To: design team
From: engineering manager
Subject: four-wheeled outdoor research rover with raised cameras

A field-survey institute runs its own rovers and repairs them in its own workshops. It needs a small four-wheeled platform to carry instruments, and we expect to build 300 a year.

**Work**
- Payload 20 kg on firm ground, 10 kg on rough ground.
- Speed 2 m/s. It must turn on the spot, and climb a 10° ramp fully loaded without a time limit.
- Two hours of mixed work on a charge.
- It must come to rest on the level when the operator stops it, when commands cease or when a stop wire breaks.

**Limits**
- At most 560 mm long, 480 mm wide and 700 mm high with cameras fitted, and 22 kg without payload.
- Ground clearance at least 55 mm.
- IP62, 0 to 35 °C.

**Must fit**
- Existing instruments: two squares of M5 threads, 120 mm pitch, centred 120 mm ahead of and behind the middle of the deck.
- A Mini-ITX computer, and 220 × 90 × 75 mm of free protected space for the user's hardware.
- Payload supplies: battery voltage at 20 A, 12 V at 10 A, 5 V at 5 A.
- A stereo camera, 175 × 43 × 30 mm, with a 1/4-20 thread. Its lenses must stay at least 500 mm above ground and aim anywhere from level to 40° down.
- A dome camera, 130 mm across, with three M4 threads on an 84 mm circle.
- Two radio antennas and a satellite antenna.

**Upkeep**
- Ordinary hand tools only. Battery and drive must be reachable with the 20 kg payload still bolted on.

Our shop cuts, folds, welds, turns, mills, prints and assembles. Regular suppliers cover casting, forging, moulding, extrusion, rubber, springs, gears, coating, circuit boards and cable sets.

---

**What the rover has to survive**

I budget 18.3 kg for the rover, so it weighs 38.3 kg loaded, or 376 N. Three cases size it:
- Ramp: 376 × (sin 10° + 0.05 rolling) = 84 N. That is 42 N a side, or 4.1 N m at a 98 mm wheel radius.
- Turning on the spot: the tyres scrub sideways. Torque a side is μ × 376 × 0.131 / 0.376 × 0.098 = 12.8μ N m, so 5 to 10 N m for friction of 0.4 to 0.8.
- Uneven ground: two wheels carry everything, 188 N each, while skidding sideways with 150 N.

The additions listed under Next may bring the rover to its 22 kg limit, which makes 42 kg loaded, or 412 N. The ramp then takes 4.5 N m a side, and turning up to 11.3 N m.

**Decisions**

1. **Skid steering.** Steered wheels would have to stand at nearly 40° to turn on the spot. A 196 × 50 tyre then sweeps about 163 mm of width. At the 480 mm limit that leaves 154 mm between the wheels, too little for the hull. Fixed wheels leave a 308 mm hull and need no steering joints. The price is tyre wear and high turning torque. There is no suspension; the pneumatic tyres are the only springs.

2. **Two motors, two belts.** A gearmotor with encoder is 156 mm long and its coupling takes 42 mm. Two in line need 396 mm before bearings, but even a hull widened to the limit has only about 352 mm inside. So one motor drives the front right axle, the other the rear left, and a belt on each side drives the second axle.

3. **Gearmotor.** A 24:1 planetary unit gives 195 rpm, which is 2.0 m/s on these tyres. It is rated at 5 N m and peaks at 12. The ramp lies inside the rating. Hard turns lie above it and under the peak, so the controller limits their duration: it sums by how much the square of each motor's current exceeds that of the rated 6 A, and at 880 A²s, which is 880 / (14² − 6²) = 5.5 s at the 14 A peak, cuts the motor back to 6 A, which still climbs the ramp. Only running below 6 A wins the time back.

4. **Coupling and belt.** A 30 N m Oldham coupling keeps wheel load off the gearhead, tolerates misalignment from welding, and lets the motor drop in from above. If one wheel carries the full peak, the belt pulls 12 / 0.0239 = 503 N. I choose a 15 mm wide, 5 mm pitch belt on 30-tooth pulleys, with an adjustable idler on its back. Its maker must confirm its rating for that pull, or belt and pulleys must be widened. Only the driving pulley has flanges, so the belt slides off the other.

5. **Axles.** Two 6002 bearings stand 17 mm apart, and the tyre's middle is 33 mm outboard of the outer one. The uneven-ground case gives 150 × 0.098 + 188 × 0.033 = 20.9 N m there. From the wheel, the outer bearing sees 20.9 / 0.017 + 188 = 1.42 kN. On the inner one, 1.23 kN from the wheel meets 1.30 kN at right angles, from a 503 N belt pull 27 mm further inboard. That makes 1.79 kN, or 1.87 kN at the 22 kg limit, against a static rating of 2.85 kN, which allows 970 N of belt pull, preload included. At the keyed 14 mm wheel seat the stress is 17.8 N m / 204 mm³ = 87 MPa, or 96 MPa at 22 kg, under the 190 MPa yield strength of stainless 303. Fatigue at the keyway and the sharp shoulder beside it must be worked out before release. A 22 mm ground collar is both the seal's track and the hub's shoulder.

6. **Wheels.** Two identical moulded halves in glass-filled nylon clamp each tyre. At 2,400 halves a year a mould is justified, and one shape needs one tool. They press onto a keyed aluminium hub, and one M6 screw releases the wheel.

7. **Hull from 3 mm 5052 sheet.** One folded shell forms floor and ends, and two flat plates form the sides. Each side plate carries both axle holes, cut in one setting, so the wheelbase doesn't depend on a bend. Tenons locate the plates for welding. A moulded hull would need a large tool for 300 a year.

8. **Hinged deck.** A lift-off lid would mean lifting some 25 kg with cables attached. Instead the lid hinges at the rear and carries deck, portal and computer tray. Shut, the 150 N gas spring works on a 66 mm lever: 10 N m, against about 12.6 N m of bare lid. The lid therefore stays down at first and is helped later. A notched link locks it at 50° and upright. With 20 kg aboard, up to 47 N m rests on the hands below 50° if it is centred, and up to 70 N m if it sits on the front square of threads, so a damper must slow a dropped lid.
   - At 50°, a 20 kg payload centred at deck-plate level lies 24 mm ahead of the rear axle, so the rover stands.
   - Upright, the payload would lie 129 mm behind that axle and tip it. A fold-out leg at the tail, barring the lid until it stands, must carry such loads, and tall ones at 50°.

9. **Closing the hull.** The rim seal is 1,444 mm long and pushes back 0.1 N/mm, or 144 N. Two quarter-turn latches draw the lid down 3 mm and end in a dwell, so the seal can't turn them back. The panel keys work under an unbroken film.

10. **Camera portal.** Two 298 mm posts and a crossbar of 20 mm slotted profile allow cameras to be moved. The dome hangs below the bar. An arm puts the stereo camera's tilt axis 110 mm forward, so with the camera 28° down the deck's front edge lies 77° below the horizontal at the lens instead of 61°, and fills less of the picture.

11. **Power.** A 25.9 V, 270 Wh pack feeds a 50 A main fuse. The continuous load is 2 × 6 A for the drives and 29 A for the tray, 41 A in all. The tray has a 35 A fuse. A stop, or a fault in its lead, shorts both motors in hardware.

12. **Cables.** One sleeved harness crosses near the hinge to the tray; the panel's and the satellite antenna's leads cross separately. Camera leads run down the right post and through a foam seal under a small cover. Antenna leads pass through the lid, and the charge lead reaches a rear socket.

**Making**

- Laser-cut and folded 5052: hull, lid, fenders, tray, cradle, idler brackets, deck plates. Welded pieces are powder coated.
- Turned: axles and pivots in 303; housings, hubs, rollers and spacers in 6061. Axles are also milled for their keys and hubs for their hexagons; the hubs' keyways are broached.
- Milled: motor brackets from aluminium angle, and the camera tilt parts.
- Moulded: rim halves. Printed: the panel's rear cover. Die-cut: gaskets, foam and thermal pads.
- Sawn profile: posts and crossbar.
- Bought: gearmotors, couplings, belts, pulleys, bearings, seals, tyres, battery, computer, DC supply, cameras, antennas, latches, gas spring, fasteners, wheel chocks.
- Circuit boards are assembled by a supplier to our design.

**Assembly**

1. Weld and coat hull and lid; press in nuts, studs and standoffs.
2. Build four axle units and bolt them on from outside.
3. Slide on pulleys and belts; fit and tension the idlers.
4. Lower the gearmotors into their couplings.
5. Fit boards, latches, stay posts, battery and lower wiring.
6. Fit fenders and rim seal.
7. Load the lid with panel, antennas, portal, cameras and tray.
8. Hinge the lid, pin spring and link, join the harness.
9. Fit the wheels and test with them raised.

For service, a belt comes out after its idler and both gearmotors. An axle unit comes out after its pulley, which is too large for the 40.2 mm wall hole.

**Check against the brief**

| Target | Verdict |
|---|---|
| 300 a year | Processes chosen to suit; shop hours to be worked out |
| 560 × 480 × 700 mm | Met before the additions listed under Next: 508 × 430 × 625, with the antennas upright; folded outwards they pass the limit |
| 22 kg | Open: 18.3 kg budgeted and 19.5 kg by a piece-by-piece estimate, both before the additions listed under Next; to be weighed with them |
| 20 kg firm, 10 kg rough | Axles and bearings bear the case above once; axle fatigue to be worked out, rough-ground shock to be tested |
| 2 m/s | Open: 2.0 m/s at 195 rpm, with nothing spare for tyre squash or a low pack; to be tested, and the gear ratio changed if it falls short |
| 10° ramp | Torque 4.1 of 5 N m on the budget but 4.5 at 22 kg, so to be tested at the final weight; climbing without a time limit missed in heat, as the closed hull warms up; to be tested with more cooling |
| Turn on the spot | Up to 11.3 of 12 N m peak at 22 kg, so grip to be tested at the final weight; repeated loaded turns to be tested for heat and belt life |
| Two hours | Open: a new pack's 270 Wh allow an average of 135 W, the exchanger's fans included; the real average to be worked out and tested |
| Stop on the level | Stop key and broken wire act in hardware; the time-out for ceased commands isn't shown and must be specified; all three to be tested |
| 55 mm clearance | Met: 65 mm, which leaves 10 mm for the tyres to settle |
| IP62 | To be tested |
| 0 to 35 °C | Missed on long full-load runs in heat; to be tested; see below |
| Deck threads, computer, cameras, antennas | Met |
| Free space | Met: 244 × 100 × 88 mm |
| Payload supplies | Current met: 41 A in all, 43 A when nearly flat, from a 50 A pack; heat at full load to be tested |
| Stereo camera | Met: lenses above 570 mm, 47° down to 22° up |
| Hand tools; battery and drive reachable under payload | Hand tools do for screws and circlips; drawing off pressed bearings and rim halves with a hand puller to be tested. Battery and front motor met with the lid at 50° under a low, centred payload, but missed under others for want of the leg; the tray then hangs low over the rear motor, so work on that one and on the belts is to be tested |

Weak spots, all open until changed or settled with the institute:
- Shorted motors creep on a slope, and a rover switched off has no brake. There is no large emergency button. Two wheel chocks, not in the model yet, go in the box with each rover, and its manual says to set them whenever it is left on a slope. Nobody may stand below it on a ramp, which the manual says too, and the stop lead needs a large latching button. Whether chocks will do, or the gearmotors need holding brakes, is still to be asked.
- The hull has no vents. About 0.5 m² at 6 W/m²K sheds 3 W/K, so long full-load runs in heat will end at the battery's temperature limit. A sealed heat exchanger with fans must carry out the rest.
- The tray opens only with the lid upright, so without the leg every payload comes off before the computer is serviced. Upright, the rover would tip at an estimated 8 kg, and sooner if the load is tall.
- The deck rests partly on the rim seal and may settle about 1 mm under full payload, taking the cameras with it. It needs firm rests unless the institute can work with that.
- The portal posts stand in the dome camera's view; the institute must say whether the dome has to move.

**Next**

The model that follows doesn't have these changes yet. All five steps hold up its release:

1. Work out the leg's reach for tall payloads and the damper's force.
2. Find places for the leg, the exchanger and the button within the size limits, the button where no payload hides it.
3. Measure full-load heat and size the exchanger.
4. Weigh the additions against the 2.5 kg left.
5. Work out the axles' fatigue, have the belt's rating confirmed and specify the time-out for ceased commands.

design.py (build123d, millimetres) builds the pieces and their assembly, and ends with product, the parts list, where each made piece names the folder of its shop programs. Its other words: bodies: what moves as one, the first standing still; joins: how the copies of a body hold; joints: a tree, each at 0 in the pose drawn; holds_by: the pair that keeps a setting, or hand, or load; stops: copies that meet at the end of a range; loops: pins that close a linkage; couples: gears, screws, belts and cables; rolls: how it runs on the floor; order: each copy with the way it comes from, and how far; show: about six seconds of the product at work; comes_out: pulls right out; along: threaded on before the wire is fixed; carries: the load of its use; yearly: how many are made in a year; spec: the ratings, loads, sizes and flows of such a product; drives: what moves each axis; tools: tool points with their payload; harnesses: wires and cables with their ends, holds and runs, cut to length. Part 1 of 3:

FILE: design.py
"""Four-wheel skid-steer research rover with a camera portal. x to its right, y forward, z up."""
import math

from build123d import *


# Sheet and holes
PLATE, SHEET = 3, 2
BEND_R = {PLATE: 4, SHEET: 2}
CLEAR = {3: 3.4, 4: 4.5, 5: 5.5, 6: 6.6}
CLINCH_HOLE = {4: 5.4, 5: 6.4}
STANDOFF_HOLE = {3: 4.2, 5: 7.1}
LEAD_IN = 0.5
TENON, TUB_TENON, TENON_PLAY = 8, 20, 0.2  # they locate the welded pieces, and are welded over and ground flush
PCB, PCB_HOLE, STANDOFF_L = 1.6, 3.2, 8

# Chassis
WHEELBASE, TRACK, TYRE_D, TYRE_W = 262, 376, 196, 50
AXLE_Y, AXLE_Z = WHEELBASE / 2, TYRE_D / 2
TUB_X, TUB_Y, TUB_BOTTOM, TUB_TOP = 154, 210, 65, 235
WALL_X, WALL_Y, FLOOR = TUB_X - PLATE, TUB_Y - PLATE, TUB_BOTTOM + PLATE
FLOOR_TENON_Y, WALL_TENON_Z = 80, 110
FENDER_X, FENDER_Z, FENDER_SLOPE = 215, 210, 45
FENDER_FLAT = (51, 213)
FENDER_TAB, FENDER_TAB_H = (64, 196), 16
FENDER_VEE, FENDER_NOSE, FENDER_CORNER = 70, 56, (190, 24)
FENDER_SCREW_Y, FENDER_SCREW_Z = (80, 130, 180), 222
NOSE_TAB_X, NOSE_TAB_W = 30, 28  # two tabs tie each nose to the end wall, as the rover is lifted by them
SOCKET_X, SOCKET_Z, SOCKET_D, SOCKET_PITCH, SOCKET_FLANGE = 112, 168, 16, 20, 2
GROMMET_X, GROMMET_Z, GROMMET_HOLE = 5, 220, 12

# Lid and deck
DECK, LID_X, LID_Y, SKIRT, LID_SLOPE, LID_POINT = 246, 163, 218, 29, 50, 11
CEILING = DECK - PLATE
PIVOT_Y, PIVOT_Z, PIVOT_D, EAR_R, EAR_FLARE = -225, 223, 6, 5.8, 25
EAR_DROP, EAR_TAIL = 9, 10  # the hinge lug's lower edge under the pivot, and its length in the side plate
BUSH_D, BUSH_BORE, BUSH_COLLAR = 8, 6.1, 1
SLEEVE_D, SLEEVE_BORE, HINGE_SLEEVE, TRAY_SLEEVE = 10, 4.1, (1.2, 7.2), (1, 4.8)  # lengths of the base and of the whole
DECK_PITCH, SPACER_D, SPACER_H = 120, 10, 8.5  # payload face: two 120 mm squares of M5
DECK_HOLES = [(x * DECK_PITCH / 2, y * DECK_PITCH / 2) for y in (-3, -1, 1, 3) for x in (-1, 1)]
REAR_PLATE, FRONT_PLATE = (140, 140), (294, 182)
ANTENNA_X, ANTENNA_Y, ANTENNA_D, ANTENNA_SEAM, ANTENNA_KNEE, ANTENNA_L = 124, -120, 14, 13.5, 30, 196
PUCK_X, PUCK_Y, PUCK_D, PUCK_H, PUCK_PITCH = -119, -184, 52, 17, 30
PANEL_X, PANEL_DOWN, PANEL_SIZE, FILM, LAMP_PITCH, LENS_D, LENS_HOLE = 105, 12.5, (100, 32), 0.125, 18, 5, 3
KEY_X, KEY_Y, KEY_D, KEY_HOLE, KEY_FLANGE, KEY_H, KEY_RECESS = 34, -13.5, 5, 10, (9.8, 2.6), 3.1, (8, 1.25)  # plungers under the unbroken film
KEY_DISH, KEY_DISH_RIM, KEY_DISH_ANGLE = 15, 0.2, 118  # round each plunger, for the film to flex into
KEY_TRAVEL = 0.3  # 0.1 of gap and 0.2 in the switch; film and switch ask 7 to 9 N
PANEL_BOARD, PANEL_CENTRE, PANEL_GAP, PANEL_STUDS = (79, 23), (0, -7.5), 1, [(-22, -15), (22, -15)]
COVER, COVER_WALL, COVER_NOSE, PANEL_LEAD, PANEL_LEAD_AT = (84, 27.2, 9.6), 1.6, 6, 4, (-8.5, -8.5)
ENTRY, ENTRY_TURN, ENTRY_SLOT, ENTRY_RIM, ENTRY_SEAL = (24, -136), 50, (56, 22), 14, 8  # cable entry
ENTRY_LEAD, ENTRY_PITCH, ENTRY_GAP, ENTRY_SKIN = 4.5, 7, STANDOFF_L - SHEET, 2
BULB_D, BULB_SQUEEZE = 8, 1.5  # rim seal

# Latches and lid stay
LATCH_X, LATCH_Z, LATCH_D, LATCH_FLATS, LATCH_DEPTH, LATCH_SQUARE, LATCH_LEVER = 80, 180, 16, 14, 13, 6, 30
LUG_T, RAIL_X, RAIL_Y = 6, (122, 146), (-110, 36)
KEEPER_D, KEEPER_L, KEEPER_Z, KEEPER_LUG_W, KEEPER_PLAY = 6, 12, 198, 18, 1.5
KEEPER_Y = TUB_Y - LATCH_DEPTH - PLATE - KEEPER_PLAY - LUG_T
HOOK_DRAW, HOOK_RAMP, HOOK_W = 3, (15, 57), 7  # the ramp's ends in degrees from the seat
STAY_X, STAY_Z, STAY_LUG_W, LUG_WASHER = 139.5, 202, 14, (6.4, 12, 1.6)
STAY_FOOT, STAY_HEAD = (-190, 163), (-24, STAY_Z)  # gas spring on the left
STAY_OPEN, STAY_STROKE, STAY_TUBE, STAY_ROD, STAY_EYE_T, STAY_END, STAY_PLAY = 265, 100, (15, 130), 6, 6, 16, 0.2
STAY_POST_BASE, STAY_POST_FLATS, STAY_SINK = WALL_X - STAY_X - STAY_EYE_T / 2 - STAY_PLAY, 12, 9
LUG_PIN_GRIP = LUG_T + LUG_WASHER[2] + STAY_EYE_T + 2 * STAY_PLAY
STAY_LUG_X = STAY_X + STAY_EYE_T / 2 + STAY_PLAY - LUG_PIN_GRIP
LINK_W, LINK_HEAD, LINK_POST, LINK_NOTCH = 18, (-100, STAY_Z), (0, STAY_Z), (9, 6)  # check link on the right
LID_SERVICE, LID_OPEN = 50, 90  # the link locks the lid at both; with 20 kg on the deck the rover stands only at the first

# Axle unit, as distances from the robot's middle plane
AXLE_D, BEARING_D, BEARING_W, BEARING_GAP = 15, 32, 9, 8  # 6002 on k6 and in H7 seats
SHOULDER_D, TRACK_D, PULLEY_AT, INNER_BEARING = 19, 22, 129, 133.5  # the collar is the seal's track and the hub's shoulder
OUTER_BEARING = INNER_BEARING + BEARING_W + BEARING_GAP
BEARING_STOP = OUTER_BEARING + BEARING_W
HOUSING_D, HOUSING_IN, HOUSING_OUT, HOUSING_NOSE = 40, 129.6, 169, 42
FLANGE_D, FLANGE_T, FLANGE_CIRCLE, GASKET, GASKET_D, GASKET_SET = 66, 8, 54, 1, 62, 0.8
SEAL_D, SEAL_W, SEAL_LEAD_IN, RELIEF_D = 35, 7, (19.5, 2.5), 28  # DIN 3760
SHAFT_GROOVE, SHAFT_CLIP_T, BORE_GROOVE = (14.3, 1.1), 1, (33.7, 1.3)  # DIN 471 and DIN 472
WHEEL_SEAT, PULLEY_SEAT, HUB_AT = 14, 14, 170
WHEEL_KEY, PULLEY_KEY, DRIVE_KEY = (5, 20, 3), (5, 20, 3), (5, 36, 3)  # DIN 6885: width, length, depth
KEY_MARGIN, AXLE_THREAD, CENTRE_HOLE = 2, 10.5, 4

# Wheel
RIM_D, RIM_HALF, RIM_WALL, BEAD_D, BEAD_HALF = 106, 16.5, 3, 94, 13.5
SPOKES, SPOKE_W, RIM_SCREW_R, RIM_BOSS_D, RIM_SCREW_SEAT = 5, 4.5, 40, 9, 10
SPOKE_BLENDS = (2, 6.5)
NAVE_D, NAVE_HALF, HUB_FLATS, HUB_FLANGE_D, VALVE_D, DRAFT = 34, 14.5, 24, 34, 8, 1
HUB_FLANGE, HUB_L = TRACK / 2 - NAVE_HALF - HUB_AT, TRACK / 2 + NAVE_HALF - HUB_AT  # flush with the nave: the screw's preload passes through metal only
AXLE_END, WHEEL_KEY_AT = HUB_AT + HUB_L - 0.5, HUB_AT + 11.5  # the keyway ends where the thread does
WHEEL_WASHER, SPRING_WASHER, TREAD_BLOCKS, TREAD_DEPTH = (6.4, 30, 3), (6.1, 11.8, 1.6), 14, 1.5

# Drive
BELT_PITCH, BELT_TEETH, BELT_W, BELT_BACK, BELT_LAND = 5, 135, 15, 1.17, 0.57  # HTD 5M
PULLEY_TEETH, PULLEY_L, PULLEY_HUB, PULLEY_FLANGE = 30, 28, 8, 1.5
PITCH_R = PULLEY_TEETH * BELT_PITCH / (2 * math.pi)
PULLEY_END = PULLEY_AT - PULLEY_L
BELT_X = PULLEY_END + (PULLEY_L - PULLEY_HUB) / 2
IDLER_D, IDLER_W, IDLER_RISE, IDLER_BEARING, IDLER_SPACER = 28, 18, 27.7, (6, 19, 6), (6.1, 9.5, 5, 0.3)
IDLER_SEAT = IDLER_BEARING[1] - 0.02  # press fit for the turning outer rings of the 626 bearings
IDLER_SPACER_BASE = (15, 3.5)  # spans the bracket's slot
IDLER_FACE = BELT_X + IDLER_BEARING[2] + IDLER_SPACER[2]
IDLER_BRACKET_W, IDLER_FOOT, IDLER_STUDS = 50, 25, [(17, -16), (17, 16)]
COUPLING_D, COUPLING_HUB, COUPLING_DISC, TONGUE = 30, 12, 8, (7, 3)
MOTOR_SHAFT, MOTOR_KEY, MOTOR_PILOT, MOTOR_CIRCLE = (12, 22), (4, 12, 2.5), 32, 40
GEARHEAD, MOTOR_CAN, ENCODER = (52, 54), (54, 88), (40, 14)
MOTOR_FACE = PULLEY_END - COUPLING_HUB - COUPLING_DISC - MOTOR_SHAFT[1]
ANGLE_H, ANGLE_FOOT, ANGLE_T, ANGLE_L, ANGLE_NOTCH = 60, 40, 6, 72, (22, 34, 6)
MOTOR_STUDS = [(x, y) for x in (16, 31) for y in (-27, 27)]

# Battery, boards and computer tray
BATTERY, BATTERY_Y, PAD = (146, 82, 70), 48, 8
CRADLE, CRADLE_H, CRADLE_STUDS = (154, 87), 32, [(x, y) for x in (-55, 55) for y in (-22, 22)]
STRAP_W, STRAP_T, STRAP_SLOT_Z = 25, 1.5, 20
CONTROLLER, CONTROLLER_Y, CONTROLLER_PITCH = (100, 88), -47, (91, 79)
DRIVER, DRIVER_X, DRIVER_Y, DRIVER_PITCH, THERMAL_PAD = (46, 80), 76, -47, (37, 71), (36, 20, 5.5)
TRAY_X, TRAY_Y, TRAY_Z, TRAY_WALL = 124, (-180, 167), 153, 42
TRAY_PIVOT, TRAY_SCREWS, TRAY_POST = (-170, 165), [(35, 180), (-35, 180)], 14
FERRULE_HOLE, FERRULE_H, CAPTIVE_L, CAPTIVE_THREAD = 8, 8, 16, 7  # captive panel screw
HANGER_X = TRAY_X + TRAY_SLEEVE[0] + 0.4
COMPUTER_AT, COMPUTER = (-35, -27), 170
COMPUTER_HOLES = [(-78.7, 80.1), (78.7, 80.1), (78.7, -74.8), (-78.7, -52)]  # Mini-ITX
USER_AT, USER_BOARD, USER_PITCH = (85, -88), (66, 104), (57, 95)
SUPPLY_AT, SUPPLY, SUPPLY_PITCH = (85, 14), (60, 88), (50, 78)

# Portal
PROFILE, SLOT_W, SLOT_LIP, SLOT_DEPTH, SLOT_INSIDE, CORE_HOLE = 20, 5.3, 1.8, 6.3, 11.4, 4.2  # 20 x 20, slot 5
POST_X, POST_L, POST_THREAD = 138, 298, 16
POSTS, PORTAL_TOP, CROSSBAR_L = [(POST_X, 0), (-POST_X, 0)], DECK + POST_L, 2 * POST_X - PROFILE
GUSSET, GUSSET_WALL, GUSSET_HOLE = 28, 3, 18
ARM_W, ARM_T, ARM_SCREWS = 26, 5, [(-7, 0), (7, 0)]
ADAPTER_D, ADAPTER_SCREWS, DOME_SCREW_R = 108, [(-25, 0), (25, 0)], 42
DOME_D, DOME_H, BUBBLE_D = 130, 30, 58
TILT_Y, TILT_RISE, TILT = 110, 21, -28
CLEVIS_W, CLEVIS_R, CLEVIS_GAP, CLEVIS_FLOOR = 18, 9, 12, 6
HEAD_RISE, HEAD_T, HEAD_BACK, HEAD_W, HEAD_HOLE, CAMERA_SCREW_Y = 16, 5, 26, CLEVIS_GAP - 0.1, 5.2, -19
HEAD_REAR, HEAD_TAP_RUN = 10.5, 4
TILT_SCREW_D, LOCK_SCREW_L = 5, 10  # the lock screw's tip presses on the clamp screw while its head stands clear
HEAD_FOOT = [(-HEAD_REAR, -11.8), (14.9, -5.9)]  # these corners stop on the clevis floor
STEREO, STEREO_BACK = (175, 43, 30), 9
STRAP_Z, STRAP_H, STRAP_ROOM = (274, 463), 16, 4.6

# Currents without end, at the pack's nominal voltage
PACK_VOLTS, DRIVE_AMPS, OUTLET_AMPS, SUPPLY_AMPS = 25.9, 6, 20, 9
TRAY_AMPS = OUTLET_AMPS + SUPPLY_AMPS

UP, DOWN = (Align.CENTER, Align.CENTER, Align.MIN), (Align.CENTER, Align.CENTER, Align.MAX)
FLIP, ACROSS = Rot(180, 0, 0), Plane.YZ.location
SIDES = [Rot(0, 0, 0), Rot(0, 0, 180)]  # the left drive is the right one turned round


def grid(pitch, centre=(0, 0)):
    """The corners of a rectangular pattern."""
    return [(centre[0] + i * pitch[0] / 2, centre[1] + j * pitch[1] / 2) for i in (-1, 1) for j in (-1, 1)]


def ring(radius, count, start=0):
    """Points evenly spaced on a circle."""
    turns = [math.radians(start + 360 * k / count) for k in range(count)]
    return [(radius * math.cos(a), radius * math.sin(a)) for a in turns]


FLANGE_HOLES, MOTOR_HOLES = ring(FLANGE_CIRCLE / 2, 4, 45), ring(MOTOR_CIRCLE / 2, 4, 45)
RIM_HOLES, DOME_HOLES = ring(RIM_SCREW_R, SPOKES, 180 / SPOKES), ring(DOME_SCREW_R, 3, 30)
SOCKET_HOLES, PUCK_HOLES = grid((SOCKET_PITCH, SOCKET_PITCH)), ring(PUCK_PITCH / 2, 2, 90)
ENTRY_HOLES, ENTRY_SCREWS = [(s * ENTRY_PITCH / 2, ENTRY_GAP / 2) for s in (1, -1)], grid([ENTRY_SLOT[1] + ENTRY_RIM] * 2)
FENDER_NUTS = [(s * y, FENDER_SCREW_Z) for s in (-1, 1) for y in FENDER_SCREW_Y]
SIDE_NUTS = [*FENDER_NUTS, *[(s * AXLE_Y + y, AXLE_Z + z) for s in (-1, 1) for y, z in FLANGE_HOLES]]
NOSE_NUTS = [(s * NOSE_TAB_X, FENDER_SCREW_Z) for s in (1, -1)]
LAMPS, KEYS = [(k * LAMP_PITCH, 0) for k in range(-2, 3)], [(-KEY_X, KEY_Y), (KEY_X, KEY_Y)]
FLOOR_STUDS = [(s * (MOTOR_FACE + x), s * (AXLE_Y + y)) for s in (1, -1) for x, y in MOTOR_STUDS]
FLOOR_STUDS += [(s * (IDLER_FACE + x), s * y) for s in (1, -1) for x, y in IDLER_STUDS]
FLOOR_STANDOFFS = grid(CONTROLLER_PITCH, (0, CONTROLLER_Y)) + [p for s in (-1, 1) for p in grid(DRIVER_PITCH, (s * DRIVER_X, DRIVER_Y))]
TRAY_STANDOFFS = [(COMPUTER_AT[0] + x, COMPUTER_AT[1] + y) for x, y in COMPUTER_HOLES] + grid(USER_PITCH, USER_AT) + grid(SUPPLY_PITCH, SUPPLY_AT)
ON_PANEL = Pos(PANEL_X, -LID_Y) * Rot(LID_SLOPE, 0, 0) * Pos(0, -PANEL_DOWN)  # the middle lamp, from the deck's middle
ON_ENTRY = Pos(*ENTRY) * Rot(0, 0, ENTRY_TURN)


# Features that several pieces share

def setback(t, angle=90):
    """From a bend's sharp outside corner to the start of its radius."""
    return (BEND_R[t] + t) * math.tan(math.radians(angle / 2))


def wall(place, t, *corners, round_off=(), radius=3):
    """Adds a flat wall of sheet; round_off numbers the corners that get a radius."""
    with BuildSketch() as outline:
        Polygon(*corners, align=None)
        if round_off:
            fillet([outline.vertices().sort_by_distance(corners[k])[0] for k in round_off], radius)
    extrude(place * outline.sketch, t, dir=Plane(place).z_dir)


def fold(edge, x0, x1, angle, t, mitre=0):
    """Adds a bend along the x axis of edge, and gives the place of the flange beyond it. A mitred bend widens to the flange."""
    pivot = BEND_R[t] + t if angle > 0 else -BEND_R[t]

    def turned(share):
        return edge * Pos(0, 0, pivot) * Rot(angle * share, 0, 0) * Pos(0, 0, -pivot)

    def section(a, b, over=0):
        return Face(Wire.make_polygon([(a, 0, -over), (b, 0, -over), (b, 0, t + over), (a, 0, t + over)]))

    bend = Solid.revolve(edge * section(x0 - mitre, x1 + mitre), abs(angle), Axis((0, 0, pivot), (angle, 0, 0)).located(edge))
    for end, way in ((x0, -1), (x1, 1)) if mitre else ():
        shares = [k / 6 for k in range(-1, 8)]
        bend -= Solid.make_loft([(turned(s) * section(end + way * 0.98 * mitre * s, end + way * 2 * mitre, 1)).outer_wire() for s in shares])
    add(bend)
    return turned(1)


def holes(points, d, depth, place=Location()):
    """Cuts holes from the plane of place along its z; a negative depth goes down."""
    with BuildSketch(place) as circles:
        with Locations(*points):
            Circle(d / 2)
    extrude(circles.sketch, depth, mode=Mode.SUBTRACT)


def mortises(points, size, depth):
    """Cuts the slots that take tenons of this size."""
    with BuildSketch() as slots:
        with Locations(*points):
            Rectangle(size[0] + TENON_PLAY, size[1] + TENON_PLAY)
    extrude(slots.sketch, depth, mode=Mode.SUBTRACT)


def turned_profile(*corners):
    """Adds the solid of revolution about z whose half section has these corners (diameter, z)."""
    with BuildSketch(Plane.XZ) as half:
        Polygon(*[(d / 2, z) for d, z in corners], align=None)
    revolve(half.sketch, Axis.Z)


def hexagon(flats, z, height, mode=Mode.ADD):
    with BuildSketch(Plane.XY.offset(z)) as outline:
        RegularPolygon(flats / 2, 6, major_radius=False)
    extrude(outline.sketch, height, mode=mode)


def block(at, size, align=UP, mode=Mode.ADD):
    with Locations(at):
        Box(*size, align=align, mode=mode)


def sleeve(bore, outside, length, edge=0):
    with BuildPart() as part:
        Cylinder(outside / 2, length, align=UP)
        if edge:
            chamfer(part.edges().filter_by(GeomType.CIRCLE).sort_by(Axis.Z)[-1], edge)
        Hole(bore / 2)
    return part.part


# Tub

def make_tub_shell():
    flat, height = TUB_Y - setback(PLATE), TUB_TOP - TUB_BOTTOM - setback(PLATE)
    front, rear = (Pos(0, y, -TUB_BOTTOM) * Plane.XZ.location for y in (TUB_Y, -WALL_Y))
    with BuildPart() as shell:
        Box(2 * WALL_X, 2 * flat, PLATE, align=UP)
        for side in SIDES:
            end = fold(side * Pos(0, flat), -WALL_X, WALL_X, 90, PLATE)
            wall(end, PLATE, (-WALL_X, 0), (WALL_X, 0), (WALL_X, height), (-WALL_X, height))
            for tenons in (side * Pos(0, FLOOR_TENON_Y), end * Pos(0, WALL_TENON_Z - TUB_BOTTOM - setback(PLATE))):
                block(tenons, (2 * TUB_X, TUB_TENON, PLATE))
        holes(FLOOR_STUDS, 5, PLATE)  # flush studs and standoffs
        holes([(x, BATTERY_Y + y) for x, y in CRADLE_STUDS], 4, PLATE)
        holes(FLOOR_STANDOFFS, STANDOFF_HOLE[3], PLATE)
        with BuildSketch(front):
            with Locations((-LATCH_X, LATCH_Z), (LATCH_X, LATCH_Z)):
                Circle(LATCH_D / 2 + 0.15)
                Rectangle(LATCH_FLATS + 0.3, 2 * LATCH_D, mode=Mode.INTERSECT)
        extrude(amount=PLATE, mode=Mode.SUBTRACT)
        holes([(SOCKET_X, SOCKET_Z)], SOCKET_D + 0.5, PLATE, rear)
        holes(SOCKET_HOLES, 3, PLATE, rear * Pos(SOCKET_X, SOCKET_Z))
        holes([(GROMMET_X, GROMMET_Z)], GROMMET_HOLE, PLATE, rear)
        for end in (front, rear):
            holes(NOSE_NUTS, CLINCH_HOLE[4], PLATE, end)
    return shell.part


def side_plate(post):
    """post: the place, on the outer face, of the stay post's screw."""
    with BuildPart() as plate:
        with BuildSketch() as outline:
            with Locations((0, TUB_BOTTOM)):
                Rectangle(2 * TUB_Y, TUB_TOP - TUB_BOTTOM, align=(Align.CENTER, Align.MIN))
            fillet(outline.vertices().group_by(Axis.Y)[0], setback(PLATE))
            with Locations((-TUB_Y, PIVOT_Z + (EAR_R - EAR_DROP) / 2)):
                Rectangle(2 * EAR_TAIL, EAR_R + EAR_DROP + TENON_PLAY, mode=Mode.SUBTRACT)  # takes the hinge lug
            for s in (-1, 1):
                with Locations((s * FLOOR_TENON_Y, TUB_BOTTOM), Pos(s * TUB_Y, WALL_TENON_Z) * Rot(0, 0, 90)):
                    Rectangle(TUB_TENON + TENON_PLAY, 2 * PLATE, mode=Mode.SUBTRACT)
        extrude(amount=PLATE)
        holes([(-AXLE_Y, AXLE_Z), (AXLE_Y, AXLE_Z)], HOUSING_D + 0.2, PLATE)
        holes(SIDE_NUTS, CLINCH_HOLE[4], PLATE)
        with Locations(post):
            CounterSinkHole(CLEAR[4] / 2, STAY_SINK / 2, PLATE, 90)
    return plate.part


def make_right_side_plate():
    return side_plate(Pos(*LINK_POST, PLATE))


def make_left_side_plate():
    return side_plate(Pos(*STAY_FOOT) * FLIP)


def make_hinge_lug():
    """Origin: the lid's pivot, on a face. Its tail is let into the side plate, flush inside.."""
    flare, tail = ring(EAR_R, 1, -90 - EAR_FLARE)[0], EAR_TAIL - TUB_Y - PIVOT_Y
    heel = flare[0] + (EAR_DROP + flare[1]) / math.tan(math.radians(EAR_FLARE))
    with BuildPart() as lug:
        with BuildSketch():
            Circle(EAR_R)
            Polygon(flare, (heel, -EAR_DROP), (tail, -EAR_DROP), (tail, EAR_R), (0, EAR_R), align=None)
        extrude(amount=LUG_T)
        Hole(CLINCH_HOLE[4] / 2)
    return lug.part


def make_fender():
    """Origin: in the plane of the flats' underside, over the robot's middle."""
    t, inner = SHEET, TUB_X + 0.5
    y0, y1 = FENDER_FLAT[0] + setback(t, FENDER_SLOPE), FENDER_FLAT[1] - setback(t, FENDER_SLOPE)
    (a, b), root = FENDER_TAB, TUB_X + setback(t)
    with BuildPart() as fender:
        wall(Location(), t, (inner, y0), (FENDER_X, y0), (FENDER_X, y1), (inner, y1), (inner, b + t), (root + t, b + t), (root + t, b),
             (root, b), (root, a), (root + t, a), (root + t, a - t), (inner, a - t))
        tab = fold(Pos(root, 0) * Rot(0, 0, 90), a, b, 90, t)
        wall(tab, t, (a, 0), (b, 0), (b, FENDER_TAB_H), (a, FENDER_TAB_H), round_off=(2, 3))
        holes([(y, FENDER_SCREW_Z - FENDER_Z - BEND_R[t]) for y in FENDER_SCREW_Y], CLEAR[4], t, tab)
        vee = fold(Pos(0, y0) * Rot(0, 0, 180), -FENDER_X, -inner, -FENDER_SLOPE, t)
        wall(vee, t, (-FENDER_X, 0), (-inner, 0), (-inner, FENDER_VEE), (-FENDER_X, FENDER_VEE), round_off=(3,), radius=1)
        nose = fold(Pos(0, y1), inner, FENDER_X, -FENDER_SLOPE, t)
        wall(nose, t, (0, 0), (FENDER_X, 0), FENDER_CORNER, (0, FENDER_NOSE), round_off=(2,))
        back, slope = nose * Rot(0, 0, 180), math.radians(FENDER_SLOPE)
        left, right = -NOSE_TAB_X - NOSE_TAB_W / 2, NOSE_TAB_W / 2 - NOSE_TAB_X
        reach = (nose.position.Y - TUB_Y - (BEND_R[t] + t) * (1 - math.sin(slope))) / math.cos(slope)
        wall(back, t, (left, 0), (right, 0), (right, reach), (left, reach))
        tab = fold(back * Pos(0, reach), left, right, 90 - FENDER_SLOPE, t)
        wall(tab, t, (left, 0), (right, 0), (right, FENDER_TAB_H), (left, FENDER_TAB_H), round_off=(2, 3))
        holes([(-NOSE_TAB_X, FENDER_SCREW_Z - FENDER_Z + t - tab.position.Z)], CLEAR[4], t, tab)
        mirror(about=Plane.YZ)
    return fender.part


# Lid

def make_lid():
    """Origin: the middle of the deck. The four corner seams are welded and ground."""
    t, slope = PLATE, math.radians(LID_SLOPE)
    x, y, under = LID_X - setback(t), LID_Y - setback(t, LID_SLOPE), Pos(0, 0, -t)
    drop, run, half = SKIRT - setback(t), SKIRT / math.sin(slope) - setback(t, LID_SLOPE), LID_X - t - 0.15
    upper, lower = LID_Y + setback(t) / math.tan(slope), LID_Y + SKIRT / math.tan(slope)
    with BuildPart() as lid:
        Box(2 * x, 2 * y, t, align=DOWN)
        for side, point in zip(SIDES, ([(0, run + LID_POINT)], [])):
            skirt = fold(under * side * Pos(x, 0) * Rot(0, 0, -90), 1 - y, y - 1, -90, t, mitre=4.5)  # corner relief
            wall(skirt, t, (-upper, 0), (upper, 0), (lower, drop), (-lower, drop), round_off=(2, 3), radius=1)
            end = fold(under * side * Pos(0, y), 1 - x, x - 1, -LID_SLOPE, t)
            wall(end, t, (1 - x, 0), (x - 1, 0), (half, 5), (half, run), *point, (-half, run), (-half, 5))
        holes(DECK_HOLES, CLINCH_HOLE[5], -t)
        holes(POSTS, CLEAR[5], -t)
        holes([(-ANTENNA_X, ANTENNA_Y), (ANTENNA_X, ANTENNA_Y), (PUCK_X, PUCK_Y)], 6.5, -t)  # SMA bulkhead size
        holes(PUCK_HOLES, CLEAR[3], -t, Pos(PUCK_X, PUCK_Y))
        holes(TRAY_SCREWS, STANDOFF_HOLE[5], -t)
        with BuildSketch(ON_ENTRY):
            RectangleRounded(*ENTRY_SLOT, 6)
        extrude(amount=-t, mode=Mode.SUBTRACT)
        holes(ENTRY_SCREWS, CLEAR[3], -t, ON_ENTRY)
        mortises([(s * LATCH_X, KEEPER_Y + LUG_T / 2) for s in (1, -1)], (TENON, LUG_T), -t)
        mortises([(s * (HANGER_X + t / 2), TRAY_PIVOT[0]) for s in (1, -1)], (t, TENON), -t)
        mortises([(s * (STAY_LUG_X + LUG_T / 2), head[0]) for s, head in ((1, LINK_HEAD), (-1, STAY_HEAD))], (LUG_T, TENON), -t)
        holes(LAMPS, LENS_HOLE, -t, ON_PANEL)
        with Locations(*[ON_PANEL * Pos(x, y, -KEY_DISH_RIM) for x, y in KEYS]):
            CounterSinkHole(KEY_HOLE / 2, KEY_DISH / 2, t, KEY_DISH_ANGLE)
        holes(PANEL_STUDS, 3, -t, ON_PANEL)
        for face in (-LID_X, LID_X - t):
            holes([(PIVOT_Y, PIVOT_Z - DECK)], BUSH_D, t, Pos(face, 0) * ACROSS)
    return lid.part


def make_lid_rail():
    """Spreads the loads of a portal post and a lug into the lid. Origin: the post's screw.."""
    (x0, x1), (y0, y1) = (x - POST_X for x in RAIL_X), RAIL_Y
    with BuildPart() as rail:
        wall(Location(), LUG_T, (x0, y0), (x1, y0), (x1, y1), (x0, y1), round_off=(0, 1, 2, 3), radius=2)
        Hole(CLEAR[5] / 2)
        mortises([(STAY_LUG_X + LUG_T / 2 - POST_X, head[0]) for head in (LINK_HEAD, STAY_HEAD)], (LUG_T, TENON), LUG_T)
    return rail.part


def lid_lug(width, hole, shoulder, tenon):
    """Origin: its hole.."""
    half = width / 2
    with BuildPart() as lug:
        wall(Location(), LUG_T, (-half, -half), (half, -half), (half, shoulder), (-half, shoulder), round_off=(0, 1), radius=half - 1)
        block((0, shoulder + tenon / 2), (TENON, tenon, LUG_T))
        Hole(hole / 2)
    return lug.part


def make_keeper_lug():
    return lid_lug(KEEPER_LUG_W, KEEPER_D, CEILING - KEEPER_Z, PLATE)


LUG_HOLE = PIVOT_D + 0.1


def make_stay_lug():
    return lid_lug(STAY_LUG_W, LUG_HOLE, CEILING - LUG_T - STAY_Z, LUG_T + PLATE)


def tray_hanger(way):
    """Origin: the tray's pivot, on the inner face. The tab stops the lowered tray.."""
    top, back = CEILING - TRAY_PIVOT[1], TRAY_Z - TRAY_PIVOT[1] + BEND_R[PLATE]
    with BuildPart() as hanger:
        wall(Location(), PLATE, (back, -33), (10, -33), (30, top), (back, top), round_off=(1,))
        block((0, top + PLATE / 2), (TENON, PLATE, PLATE))
        tab = fold(Pos(back, 0) * Rot(0, 0, 90), -33, -19, -90, PLATE)
        wall(tab, PLATE, (-33, 0), (-19, 0), (-19, 14), (-33, 14), round_off=(2, 3))
        holes([(0, 0)], PIVOT_D + 0.3, PLATE)
        if way < 0:
            mirror(about=Plane.XY, mode=Mode.REPLACE)
    return hanger.part


def make_right_hanger():
    return tray_hanger(1)


def make_left_hanger():
    return tray_hanger(-1)


def sleeve_outside(base, length):
    return [(SLEEVE_D, 0), (SLEEVE_D, base), (PIVOT_D, base), (PIVOT_D, length - 0.2), (PIVOT_D - 0.4, length)]


def pivot_sleeve(base, length):
    """A journal on a broad base."""
    with BuildPart() as part:
        turned_profile((SLEEVE_BORE, 0), *sleeve_outside(base, length), (SLEEVE_BORE, length))
    return part.part


def make_hinge_sleeve():
    return pivot_sleeve(*HINGE_SLEEVE)


def make_tray_sleeve():
    return pivot_sleeve(*TRAY_SLEEVE)


BUSH_OUTSIDE = [(SLEEVE_D, -BUSH_COLLAR), (SLEEVE_D, 0), (BUSH_D + 0.04, 0), (BUSH_D + 0.04, PLATE), (BUSH_D - 0.6, PLATE + 0.4)]


def make_hinge_bush():
    with BuildPart() as bush:
        turned_profile(*BUSH_OUTSIDE, (BUSH_BORE, PLATE + 0.4), (BUSH_BORE, -BUSH_COLLAR))
    return bush.part


def deck_plate(size):
    with BuildPart() as plate:
        with BuildSketch():
            RectangleRounded(*size, 2)
            with GridLocations(DECK_PITCH, DECK_PITCH, 2, 2):
                Circle(CLEAR[5] / 2, mode=Mode.SUBTRACT)
        extrude(amount=PLATE)
    return plate.part


def make_rear_deck_plate():
    return deck_plate(REAR_PLATE)


def make_front_deck_plate():
    return deck_plate(FRONT_PLATE)


def make_deck_spacer():
    return sleeve(CLEAR[5], SPACER_D, SPACER_H, LEAD_IN)


def entry_outline():
    with BuildSketch() as outline:
        RectangleRounded(ENTRY_SLOT[0] + 2 * ENTRY_RIM, ENTRY_SLOT[1] + 2 * ENTRY_RIM, 16)
    return outline.sketch


def make_cable_seal():
    """Sponge frame that the entry cover squeezes round the camera leads. At the far end a skin shuts two spare ways for a payload's leads.."""
    end = ENTRY_SLOT[0] / 2
    with BuildPart() as seal:
        with BuildSketch():
            add(entry_outline())
            RectangleRounded(*ENTRY_SLOT, 6, mode=Mode.SUBTRACT)
        extrude(amount=ENTRY_SEAL)
        holes(ENTRY_SCREWS, ENTRY_LEAD, ENTRY_SEAL)
        holes(ENTRY_HOLES, ENTRY_LEAD, end + ENTRY_RIM, ACROSS)  # the fitter slits down to each hole to lay its lead in
        holes(ENTRY_HOLES, ENTRY_LEAD, -ENTRY_RIM, Pos(-end - ENTRY_SKIN, 0) * ACROSS)
    return seal.part


def make_entry_cover():
    """Keeps the cable entry shut when the rear deck plate is off.."""
    with BuildPart() as cover:
        extrude(entry_outline(), SHEET)
        holes(ENTRY_SCREWS, STANDOFF_HOLE[3], SHEET)
    return cover.part


def make_panel_film():
    with BuildPart() as film:
        with BuildSketch():
            with Locations((-1, -7.5)):
                RectangleRounded(*PANEL_SIZE, 2)
        extrude(amount=FILM)
        holes(LAMPS, LENS_HOLE + 0.2, FILM)
    return film.part


def make_panel_cover():
    """Origin: the middle lamp, in the lid's outer face. It is bedded in sealant, and its nose grips the lead on the hinge's axis.."""
    (length, width, depth), t = COVER, COVER_WALL
    rim, nose = Pos(*PANEL_CENTRE, -PLATE), Pos(-length / 2, *PANEL_LEAD_AT) * ACROSS
    with BuildPart() as cover:
        for inset, corner, mode in ((0, 3.5, Mode.ADD), (t, 2.6, Mode.SUBTRACT)):
            with BuildPart(mode=mode) as shell:
                block(rim, (length - 2 * inset, width - 2 * inset, depth - inset), DOWN)
                chamfer(shell.edges().group_by(Axis.Z)[0].sort_by(Axis.Y)[-1], corner)  # clears the rim seal
        with Locations(nose):
            Cylinder(PANEL_LEAD / 2 + t, COVER_NOSE, align=DOWN)
        holes([(0, 0)], PANEL_LEAD, -COVER_NOSE - t, nose * Pos(0, 0, t))
        with Locations(*[(x, y, -PLATE - depth) for x, y in PANEL_STUDS]):
            Cylinder(3.3, depth - PANEL_GAP - PCB, align=UP)  # clamps the board
        holes(PANEL_STUDS, CLEAR[3], -PLATE - depth)
    return cover.part


KEY_OUTSIDE = [(KEY_FLANGE[0], 0), KEY_FLANGE, (KEY_D + 1, KEY_FLANGE[1]), (KEY_D, KEY_H)]


def make_panel_key():
    with BuildPart() as key:
        turned_profile((0, 0), *KEY_OUTSIDE, (0, KEY_H))
        holes([(0, 0)], *KEY_RECESS)  # room for the switch
    return key.part


def make_latch_hook():
    """Its spiral draws the keeper pin down against the rim seal, and ends in a dwell about the axis, on which the seal can't turn it back.."""
    seat, (near, far) = KEEPER_Z - LATCH_Z + KEEPER_D / 2, HOOK_RAMP
    dwell = [ring(seat, 1, 90 - near * k)[0] for k in (-1, 0, 1)]
    ramp = [ring(seat + HOOK_DRAW * k / 2, 1, 90 - near - (far - near) * k / 2)[0] for k in range(3)]
    back = [ring(seat + HOOK_W, 1, angle)[0] for angle in (90 - far, 90, 118)]
    with BuildPart() as hook:
        with BuildSketch() as outline:
            with BuildLine():
                Polyline(back[2], (back[2][0], -9), (9, -9), (9, 7), (dwell[0][0], 13), dwell[0])
                ThreePointArc(*dwell)
                ThreePointArc(*ramp)
                Line(ramp[2], back[0])
                ThreePointArc(*back)
            make_face()
            fillet(outline.vertices().sort_by_distance(ramp[0])[1:], 1.5)
            Rectangle(LATCH_SQUARE + 0.2, LATCH_SQUARE + 0.2, mode=Mode.SUBTRACT)
        extrude(amount=PLATE)
    return hook.part


STAY_GROOVE_AT = STAY_POST_BASE + STAY_EYE_T + 2 * STAY_PLAY
STAY_POST_OUTSIDE = [(13.5, 0), (13.5, STAY_POST_BASE), (PIVOT_D - 0.05, STAY_POST_BASE), (PIVOT_D - 0.05, STAY_GROOVE_AT + 2), (PIVOT_D - 1, STAY_GROOVE_AT + 2.5)]
STAY_GROOVE, STAY_THREAD, STAY_HEX_AT = (5, 0.8), 6.5, 4


def make_stay_post():
    with BuildPart() as post:
        turned_profile((0, 0), *STAY_POST_OUTSIDE, (0, STAY_POST_OUTSIDE[-1][1]))
        add(Pos(0, 0, STAY_GROOVE_AT) * sleeve(STAY_GROOVE[0], 12, STAY_GROOVE[1]), mode=Mode.SUBTRACT)
        with BuildSketch(Plane.XY.offset(STAY_HEX_AT)):  # for a spanner
            Circle(STAY_POST_FLATS)
            RegularPolygon(STAY_POST_FLATS / 2, 6, major_radius=False, mode=Mode.SUBTRACT)
        extrude(amount=STAY_POST_BASE, mode=Mode.SUBTRACT)
        holes([(0, 0)], 4, STAY_THREAD)
        holes([(0, 0)], 3.3, STAY_THREAD + 1.2)
    return post.part


def link_span(angle):
    """From the link's head to its post, with the lid so far open."""
    pivot = Vector(PIVOT_Y, PIVOT_Z)
    return round(((Vector(LINK_HEAD) - pivot).rotate(Axis.Z, angle) + pivot - Vector(LINK_POST)).length, 1)


def make_check_link():
    """It lies on its post, so its weight drops each notch over it, and a hand must lift it to shut the lid. The first notch locks both ways.
    The second catches the lid 5 degrees from upright, and its ramp lets the post on to the slot's end, which is the stop.."""
    (width, depth), half = LINK_NOTCH, PIVOT_D / 2 + STAY_PLAY
    start, end = link_span(0) - 2 * half, link_span(LID_OPEN) + PIVOT_D / 2
    with BuildPart() as link:
        wall(Location(), STAY_EYE_T, (-LINK_W / 2, -LINK_W / 2), (end + 7, -LINK_W / 2), (end + 7, LINK_W / 2 + depth), (-LINK_W / 2, LINK_W / 2 + depth),
             round_off=(0, 1, 2, 3), radius=8)
        with BuildSketch():
            with Locations((start, -half)):
                RectangleRounded(end - start, 2 * half, 2, align=Align.MIN)
            with Locations((link_span(LID_SERVICE) - width / 2, 0)):
                RectangleRounded(width, half + depth, 2, align=Align.MIN)
            with Locations((end - 5, 0)):
                Polygon((0, 0), (0, half), (-depth, half + depth), (-depth - 5, half + depth), (-depth - 5, 0), align=None)
            Circle(PIVOT_D / 2 + 0.15)
        extrude(amount=STAY_EYE_T, mode=Mode.SUBTRACT)
    return link.part


# Axle units and wheels

FLANGE_AT, SEAL_AT, GASKET_RECESS = TUB_X + GASKET_SET, HOUSING_OUT - SEAL_W - 0.3, GASKET_D + 1
HOUSING_BODY = [(HOUSING_D - 1, HOUSING_IN), (HOUSING_D, HOUSING_IN + LEAD_IN), (HOUSING_D, TUB_X), (FLANGE_D, TUB_X)]
HOUSING_FRONT = [(FLANGE_D, FLANGE_AT + FLANGE_T - LEAD_IN), (FLANGE_D - 1, FLANGE_AT + FLANGE_T), (HOUSING_NOSE, FLANGE_AT + FLANGE_T),
                 (HOUSING_NOSE, HOUSING_OUT - LEAD_IN), (HOUSING_NOSE - 1, HOUSING_OUT)]
SEAL_SEAT = [(SEAL_D + 0.6, HOUSING_OUT), (SEAL_D, HOUSING_OUT - 0.9), (SEAL_D, SEAL_AT), (RELIEF_D, SEAL_AT)]
BEARING_SEAT = [(RELIEF_D, BEARING_STOP), (BEARING_D, BEARING_STOP), (BEARING_D, HOUSING_IN + LEAD_IN), (BEARING_D + 1, HOUSING_IN)]


def make_bearing_housing():
    """Origin: on the axis, in the gasket's seat. The rim round the gasket bears on the tub."""
    with BuildPart() as housing:
        turned_profile(*[(d, x - FLANGE_AT) for d, x in HOUSING_BODY + HOUSING_FRONT + SEAL_SEAT + BEARING_SEAT])
        holes([(0, 0)], BORE_GROOVE[0], -BORE_GROOVE[1], Pos(0, 0, INNER_BEARING - FLANGE_AT))
        add(FLIP * sleeve(HOUSING_D, GASKET_RECESS, GASKET_SET), mode=Mode.SUBTRACT)
        holes(FLANGE_HOLES, CLEAR[4], FLANGE_T)
    return housing.part


def make_housing_gasket():
    with BuildPart() as gasket:
        Cylinder(GASKET_D / 2, GASKET, align=UP)
        Hole(FLANGE_CIRCLE - GASKET_D / 2)  # leaves it room to spread
        holes(FLANGE_HOLES, CLEAR[4], GASKET)
    return gasket.part


def axle_ends(driven):
    """The outline (diameter, z) inboard and outboard of the collar. The bearings go on from inboard, so they never touch the seal's track."""
    start, seat, journal, wheel = PULLEY_END - COUPLING_HUB * driven + 0.5, PULLEY_SEAT - 0.03, AXLE_D + 0.01, WHEEL_SEAT - 0.03
    inboard = [(seat - 1, start), (seat, start + LEAD_IN), (seat, PULLEY_AT), (journal, PULLEY_AT + 1), (journal, BEARING_STOP), (SHOULDER_D, BEARING_STOP),
               (TRACK_D, BEARING_STOP + 1.5)]
    outboard = [(TRACK_D, HUB_AT - SEAL_LEAD_IN[1]), (SEAL_LEAD_IN[0], HUB_AT), (wheel, HUB_AT), (wheel, AXLE_END - LEAD_IN), (wheel - 1, AXLE_END)]
    return [[(d, x - INNER_BEARING) for d, x in end] for end in (inboard, outboard)]


def axle_keys(driven):
    """Each key, and the z of its middle."""
    inner = DRIVE_KEY if driven else PULLEY_KEY
    return [(inner, PULLEY_AT - KEY_MARGIN - inner[1] / 2 - INNER_BEARING), (WHEEL_KEY, WHEEL_KEY_AT - INNER_BEARING)]


def axle(driven):
    inboard, outboard = axle_ends(driven)
    tip = Pos(0, 0, outboard[-1][1])
    with BuildPart() as shaft:
        turned_profile((0, inboard[0][1] + CENTRE_HOLE / 2), (CENTRE_HOLE, inboard[0][1]), *inboard, *outboard, (0, outboard[-1][1]))
        add(FLIP * sleeve(SHAFT_GROOVE[0], SHOULDER_D, SHAFT_GROOVE[1]), mode=Mode.SUBTRACT)
        holes([(0, 0)], 6, -AXLE_THREAD, tip)
        holes([(0, 0)], 5, -AXLE_THREAD - 3, tip)
        for ((width, length, depth), z), seat in zip(axle_keys(driven), (PULLEY_SEAT, WHEEL_SEAT)):
            with BuildSketch(Plane.YZ.offset(seat / 2 - depth)):
                with Locations((0, z)):
                    SlotOverall(length, width, rotation=90)
            extrude(amount=depth, mode=Mode.SUBTRACT)
    return shaft.part


def make_drive_axle():
    return axle(driven=True)


def make_belt_axle():
    return axle(driven=False)

INNER_SPACER, OUTER_SPACER = (AXLE_D + 0.2, SHOULDER_D, BEARING_GAP, 0.3), (RELIEF_D, BEARING_D - 0.2, BEARING_GAP, 0.3)
PULLEY_SPACER = (AXLE_D + 0.2, SHOULDER_D, INNER_BEARING - SHAFT_CLIP_T - PULLEY_AT, 0.3)


def make_inner_spacer():
    return sleeve(*INNER_SPACER)


def make_outer_spacer():
    return sleeve(*OUTER_SPACER)


def make_pulley_spacer():
    return sleeve(*PULLEY_SPACER)


HUB_OUTSIDE = [(HUB_FLANGE_D, 0), (HUB_FLANGE_D, HUB_FLANGE), (27, HUB_FLANGE), (27, HUB_L - 3), (23, HUB_L)]
HUB_HEX, HUB_KEYWAY = HUB_FLATS + 0.1, 9.3  # the rim halves are pressed onto the hexagon


def make_wheel_hub():
    with BuildPart() as hub:
        Cylinder(HUB_FLANGE_D / 2, HUB_FLANGE, align=UP)
        hexagon(HUB_HEX, HUB_FLANGE, HUB_L - HUB_FLANGE)
        with BuildSketch(Plane.XZ):
            Polygon(*[(d / 2, z) for d, z in HUB_OUTSIDE], (WHEEL_SEAT / 2, HUB_L), (WHEEL_SEAT / 2, LEAD_IN), (WHEEL_SEAT / 2 + LEAD_IN, 0), align=None)
        revolve(axis=Axis.Z, mode=Mode.INTERSECT)
        block((HUB_KEYWAY / 2, 0), (HUB_KEYWAY, WHEEL_KEY[0], HUB_L), mode=Mode.SUBTRACT)
    return hub.part


def make_rim_half():
    """Two make a rim, back to back on z = 0. The valve's notch lies on +x, between two spokes."""
    lean = math.tan(math.radians(DRAFT))
    bead, well = BEAD_D / 2, BEAD_D / 2 - RIM_WALL
    with BuildPart() as rim:
        with BuildSketch(Plane.XZ) as barrel:
            Polygon((well, 0), (bead - lean * BEAD_HALF, 0), (bead, BEAD_HALF), (RIM_D / 2, BEAD_HALF), (RIM_D / 2 - 0.1, RIM_HALF),
                    (well + lean * RIM_HALF, RIM_HALF), align=None)
            fillet(barrel.vertices().group_by(Axis.Y)[-1], 1.5)
        revolve(axis=Axis.Z)
        Cone(NAVE_D / 2, NAVE_D / 2 - lean * NAVE_HALF, NAVE_HALF, align=UP)
        Cylinder(well + 1, NAVE_HALF - 1, align=UP)
        with BuildSketch() as windows:
            Circle(well - 0.3)
            Circle(NAVE_D / 2 + 0.3, mode=Mode.SUBTRACT)
            with PolarLocations(well / 2, SPOKES, 180 / SPOKES):
                Rectangle(well, SPOKE_W, mode=Mode.SUBTRACT)
            for end, radius in zip((0, -1), SPOKE_BLENDS):
                fillet(windows.vertices().group_by(SortBy.DISTANCE)[end].filter_by(lambda v: abs(v.Y) > 1), radius)
        extrude(amount=NAVE_HALF - 1, taper=-DRAFT, mode=Mode.SUBTRACT)
        with Locations(*RIM_HOLES):
            Cone(RIM_BOSS_D / 2 + lean * NAVE_HALF, RIM_BOSS_D / 2, NAVE_HALF, align=UP)
            Cone(CLEAR[3] / 2, CLEAR[3] / 2 + lean * NAVE_HALF, NAVE_HALF, align=UP, mode=Mode.SUBTRACT)
        with BuildSketch(Plane.XY.offset(RIM_SCREW_SEAT)):  # a pocket takes the screw's head or holds its nut
            with PolarLocations(RIM_SCREW_R, SPOKES, 180 / SPOKES):
                RegularPolygon(2.9, 6, major_radius=False)
        extrude(amount=NAVE_HALF - RIM_SCREW_SEAT, taper=-DRAFT, mode=Mode.SUBTRACT)
        with BuildSketch(Plane.XY.offset(NAVE_HALF)):  # the socket is tightest at the outer face, so a rim grips its hub at both ends
            RegularPolygon(HUB_FLATS / 2, 6, major_radius=False)
        extrude(amount=-NAVE_HALF, taper=-0.55, mode=Mode.SUBTRACT)
        holes([(0, 0)], VALVE_D + 1, 3 * RIM_WALL, Pos(well - RIM_WALL, 0) * ACROSS)
    return rim.part


# Drive

def make_motor_bracket():
    """Origin: on the floor, under the middle of the gearhead's face."""
    face = Pos(0, 0, AXLE_Z - FLOOR) * ACROSS
    with BuildPart() as bracket:
        with BuildSketch(Plane.XZ):
            Rectangle(ANGLE_FOOT, ANGLE_T, align=Align.MIN)
            Rectangle(ANGLE_T, ANGLE_H, align=Align.MIN)
        extrude(amount=ANGLE_L / 2, both=True)
        with Locations(face * FLIP):
            CounterSinkHole(MOTOR_PILOT / 2, MOTOR_PILOT / 2 + 0.3, ANGLE_T, 90)
        holes(MOTOR_HOLES, 5.3, ANGLE_T, face)
        holes(MOTOR_STUDS, CLEAR[5], ANGLE_T)
        with BuildSketch(Pos(ANGLE_FOOT, 0)):  # lets the foot down past the coupling
            RectangleRounded(2 * ANGLE_NOTCH[0], *ANGLE_NOTCH[1:])
        extrude(amount=ANGLE_T, mode=Mode.SUBTRACT)
    return bracket.part


def make_idler_bracket():
    """Origin: on the floor, under the face that the idler is clamped to."""
    t, half, root = PLATE, IDLER_BRACKET_W / 2, setback(PLATE)
    bolt = AXLE_Z + IDLER_RISE - FLOOR - root
    with BuildPart() as bracket:
        wall(Location(), t, (root, -half), (IDLER_FOOT, -half), (IDLER_FOOT, half), (root, half), round_off=(1, 2))
        holes(IDLER_STUDS, CLEAR[5], t)
        upright = fold(Pos(root, 0) * Rot(0, 0, 90), -half, half, 90, t)
        wall(upright, t, (-half, 0), (half, 0), (half, 10), (12, bolt + 17), (-12, bolt + 17), (-half, 10), round_off=(3, 4))
        with BuildSketch(upright * Pos(0, bolt)):
            SlotCenterToCenter(16, CLEAR[6], rotation=90)
        extrude(amount=t, mode=Mode.SUBTRACT)
    return bracket.part


IDLER_LIP = IDLER_W / 2 - IDLER_BEARING[2]
IDLER_OUTSIDE = [(IDLER_D, 0), (IDLER_D, IDLER_W - LEAD_IN), (IDLER_D - 1, IDLER_W)]
IDLER_INSIDE = [(IDLER_BEARING[1] + 1, IDLER_W), (IDLER_SEAT, IDLER_W - LEAD_IN), (IDLER_SEAT, IDLER_LIP), (16, IDLER_LIP), (16, 0)]


def make_idler_roller():
    with BuildPart() as roller:
        turned_profile(*IDLER_OUTSIDE, *IDLER_INSIDE)
    return roller.part


def idler_spacer_outside():
    (_, nose, length, edge), (d, base) = IDLER_SPACER, IDLER_SPACER_BASE
    return [(d, 0), (d, base), (nose, base), (nose, length - edge), (nose - 2 * edge, length)]


def make_idler_spacer():
    """Its base stands on the bracket, and its nose on the bearing's inner ring.."""
    bore, _, length, _ = IDLER_SPACER
    with BuildPart() as spacer:
        turned_profile((bore, 0), *idler_spacer_outside(), (bore, length))
    return spacer.part


# Battery cradle, tray and boards

def make_battery_cradle():
    t = SHEET
    x, y, height = CRADLE[0] / 2 - setback(t), CRADLE[1] / 2 - setback(t), CRADLE_H - setback(t)
    with BuildPart() as cradle:
        Box(2 * x, 2 * y, t, align=UP)
        for turn, out, half in ((0, y, x - t), (180, y, x - t), (90, x, y - t), (270, x, y - t)):
            side = fold(Rot(0, 0, turn) * Pos(0, out), -half, half, 90, t)
            wall(side, t, (-half, 0), (half, 0), (half, height), (-half, height), round_off=(2, 3))
            if out == x:
                with BuildSketch(side * Pos(0, STRAP_SLOT_Z - setback(t))):
                    SlotCenterToCenter(STRAP_W, 4)
                extrude(amount=t, mode=Mode.SUBTRACT)
        holes(CRADLE_STUDS, CLEAR[4], t)
    return cradle.part


def make_battery_pad():
    with BuildPart() as pad:
        with BuildSketch():
            RectangleRounded(BATTERY[0] - 2, BATTERY[1] - 4, 3)
        extrude(amount=PAD)
        holes(CRADLE_STUDS, 14, PAD)
    return pad.part


def make_tray():
    """Origin: in the floor's underside, over the robot's middle."""
    t = SHEET
    x, y0, y1 = TRAY_X - setback(t), TRAY_Y[0], TRAY_Y[1] - setback(t)
    side_h, front_h, tongue = TRAY_WALL - setback(t), DECK - TRAY_POST - TRAY_Z - 2 * setback(t), 50
    with BuildPart() as tray:
        wall(Location(), t, (-x, y0), (x, y0), (x, y1), (-x, y1))
        for way in (1, -1):
            a, b = sorted((-way * y0, -way * (y1 - t)))
            side = fold(Pos(way * x, 0) * Rot(0, 0, -90 * way), a, b, 90, t)
            wall(side, t, (a, 0), (b, 0), (b, side_h), (a, side_h), round_off=(2, 3), radius=6)
            holes([(-way * TRAY_PIVOT[0], TRAY_PIVOT[1] - TRAY_Z - setback(t))], CLEAR[4], t, side)
        front = fold(Pos(0, y1), t - x, x - t, 90, t)
        wall(front, t, (t - x, 0), (x - t, 0), (x - t, side_h), (tongue, front_h - 8), (tongue, front_h), (-tongue, front_h), (-tongue, front_h - 8), (t - x, side_h))
        lip = fold(front * Pos(0, front_h), -tongue, tongue, -90, t)
        wall(lip, t, (-tongue, 0), (tongue, 0), (tongue, 20), (-tongue, 20), round_off=(2, 3))
        holes(TRAY_SCREWS, FERRULE_HOLE, DECK - TRAY_Z)
        holes(TRAY_STANDOFFS, STANDOFF_HOLE[3], t)
        holes([(40 * i, y) for i in range(-2, 3) for y in (85, 135)], CLEAR[4], t)  # for the user's own hardware
    return tray.part


def board(size, screws, centre=(0, 0)):
    with BuildPart() as pcb:
        with BuildSketch(Pos(*centre)):
            Rectangle(*size)
        extrude(amount=PCB)
        holes(screws, PCB_HOLE, PCB)
    return pcb.part


def make_controller_board():
    return board(CONTROLLER, grid(CONTROLLER_PITCH))


def make_driver_board():
    return board(DRIVER, grid(DRIVER_PITCH))


def make_user_power_board():
    return board(USER_BOARD, grid(USER_PITCH))


def make_panel_board():
    return board(PANEL_BOARD, PANEL_STUDS, PANEL_CENTRE)


def make_thermal_pad():
    with BuildPart() as pad:
        with BuildSketch():
            RectangleRounded(*THERMAL_PAD[:2], 1)
        extrude(amount=THERMAL_PAD[2])
    return pad.part


# Portal

def profile_outline():
    """The corners of the slotted section, anticlockwise."""
    h, lip, floor = PROFILE / 2, PROFILE / 2 - SLOT_LIP, PROFILE / 2 - SLOT_DEPTH
    half = [(floor, 2.5), (floor + SLOT_INSIDE / 2 - 2.5, SLOT_INSIDE / 2), (lip, SLOT_INSIDE / 2), (lip, SLOT_W / 2),
            (h - 0.4, SLOT_W / 2), (h, SLOT_W / 2 + 0.4), (h, h - 1)]
    side = [(x, -y) for x, y in half[::-1]] + half
    return [(c * x - s * y, s * x + c * y) for c, s in ((1, 0), (0, 1), (-1, 0), (0, -1)) for x, y in side]


def profile(length, thread=0):
    with BuildPart() as bar:
        with BuildSketch():
            Polygon(*profile_outline(), align=None)
            Circle(CORE_HOLE / 2, mode=Mode.SUBTRACT)
        extrude(amount=length)
        if thread:
            holes([(0, 0)], 5, thread)  # foot fixing
    return bar.part


def make_post():
    return profile(POST_L, POST_THREAD)


def make_crossbar():
    return profile(CROSSBAR_L)


def make_camera_arm():
    x, back, end = ARM_W / 2, 1 - PROFILE / 2, TILT_Y + CLEVIS_R + 1
    with BuildPart() as arm:
        wall(Location(), ARM_T, (-x, back), (x, back), (x, end), (-x, end), round_off=(0, 1, 2, 3))
        holes([*ARM_SCREWS, (0, TILT_Y)], CLEAR[5], ARM_T)
    return arm.part


def make_dome_adapter():
    with BuildPart() as adapter:
        Cylinder(ADAPTER_D / 2, PLATE, align=UP)
        holes(ADAPTER_SCREWS, CLEAR[5], PLATE)
        holes(DOME_HOLES, CLEAR[4], PLATE)
    return adapter.part


def make_tilt_clevis():
    """Origin: on the tilt axis. The clamp screw draws the cheeks onto the head."""
    with BuildPart() as clevis:
        with BuildSketch(Plane.YZ):
            Circle(CLEVIS_R)
            Rectangle(2 * CLEVIS_R, TILT_RISE, align=(Align.CENTER, Align.MAX))
        extrude(amount=CLEVIS_W / 2, both=True)
        block((0, 0, CLEVIS_FLOOR - TILT_RISE), (CLEVIS_GAP, 3 * CLEVIS_R, 2 * TILT_RISE), mode=Mode.SUBTRACT)
        holes([(0, 0)], HEAD_HOLE, CLEVIS_W, Pos(-CLEVIS_W / 2, 0) * ACROSS)
        holes([(0, 0)], 5, -TILT_RISE)
    return clevis.part


def tilt_head_outline():
    with BuildSketch() as outline:
        Polygon(*HEAD_FOOT, (CLEVIS_R, HEAD_RISE), (-HEAD_BACK, HEAD_RISE), (-HEAD_BACK, HEAD_RISE - HEAD_T), (-HEAD_REAR, HEAD_RISE - HEAD_T), align=None)
        fillet(outline.vertices().sort_by_distance((-HEAD_REAR, HEAD_RISE - HEAD_T))[0], 3.5)
    return outline.sketch
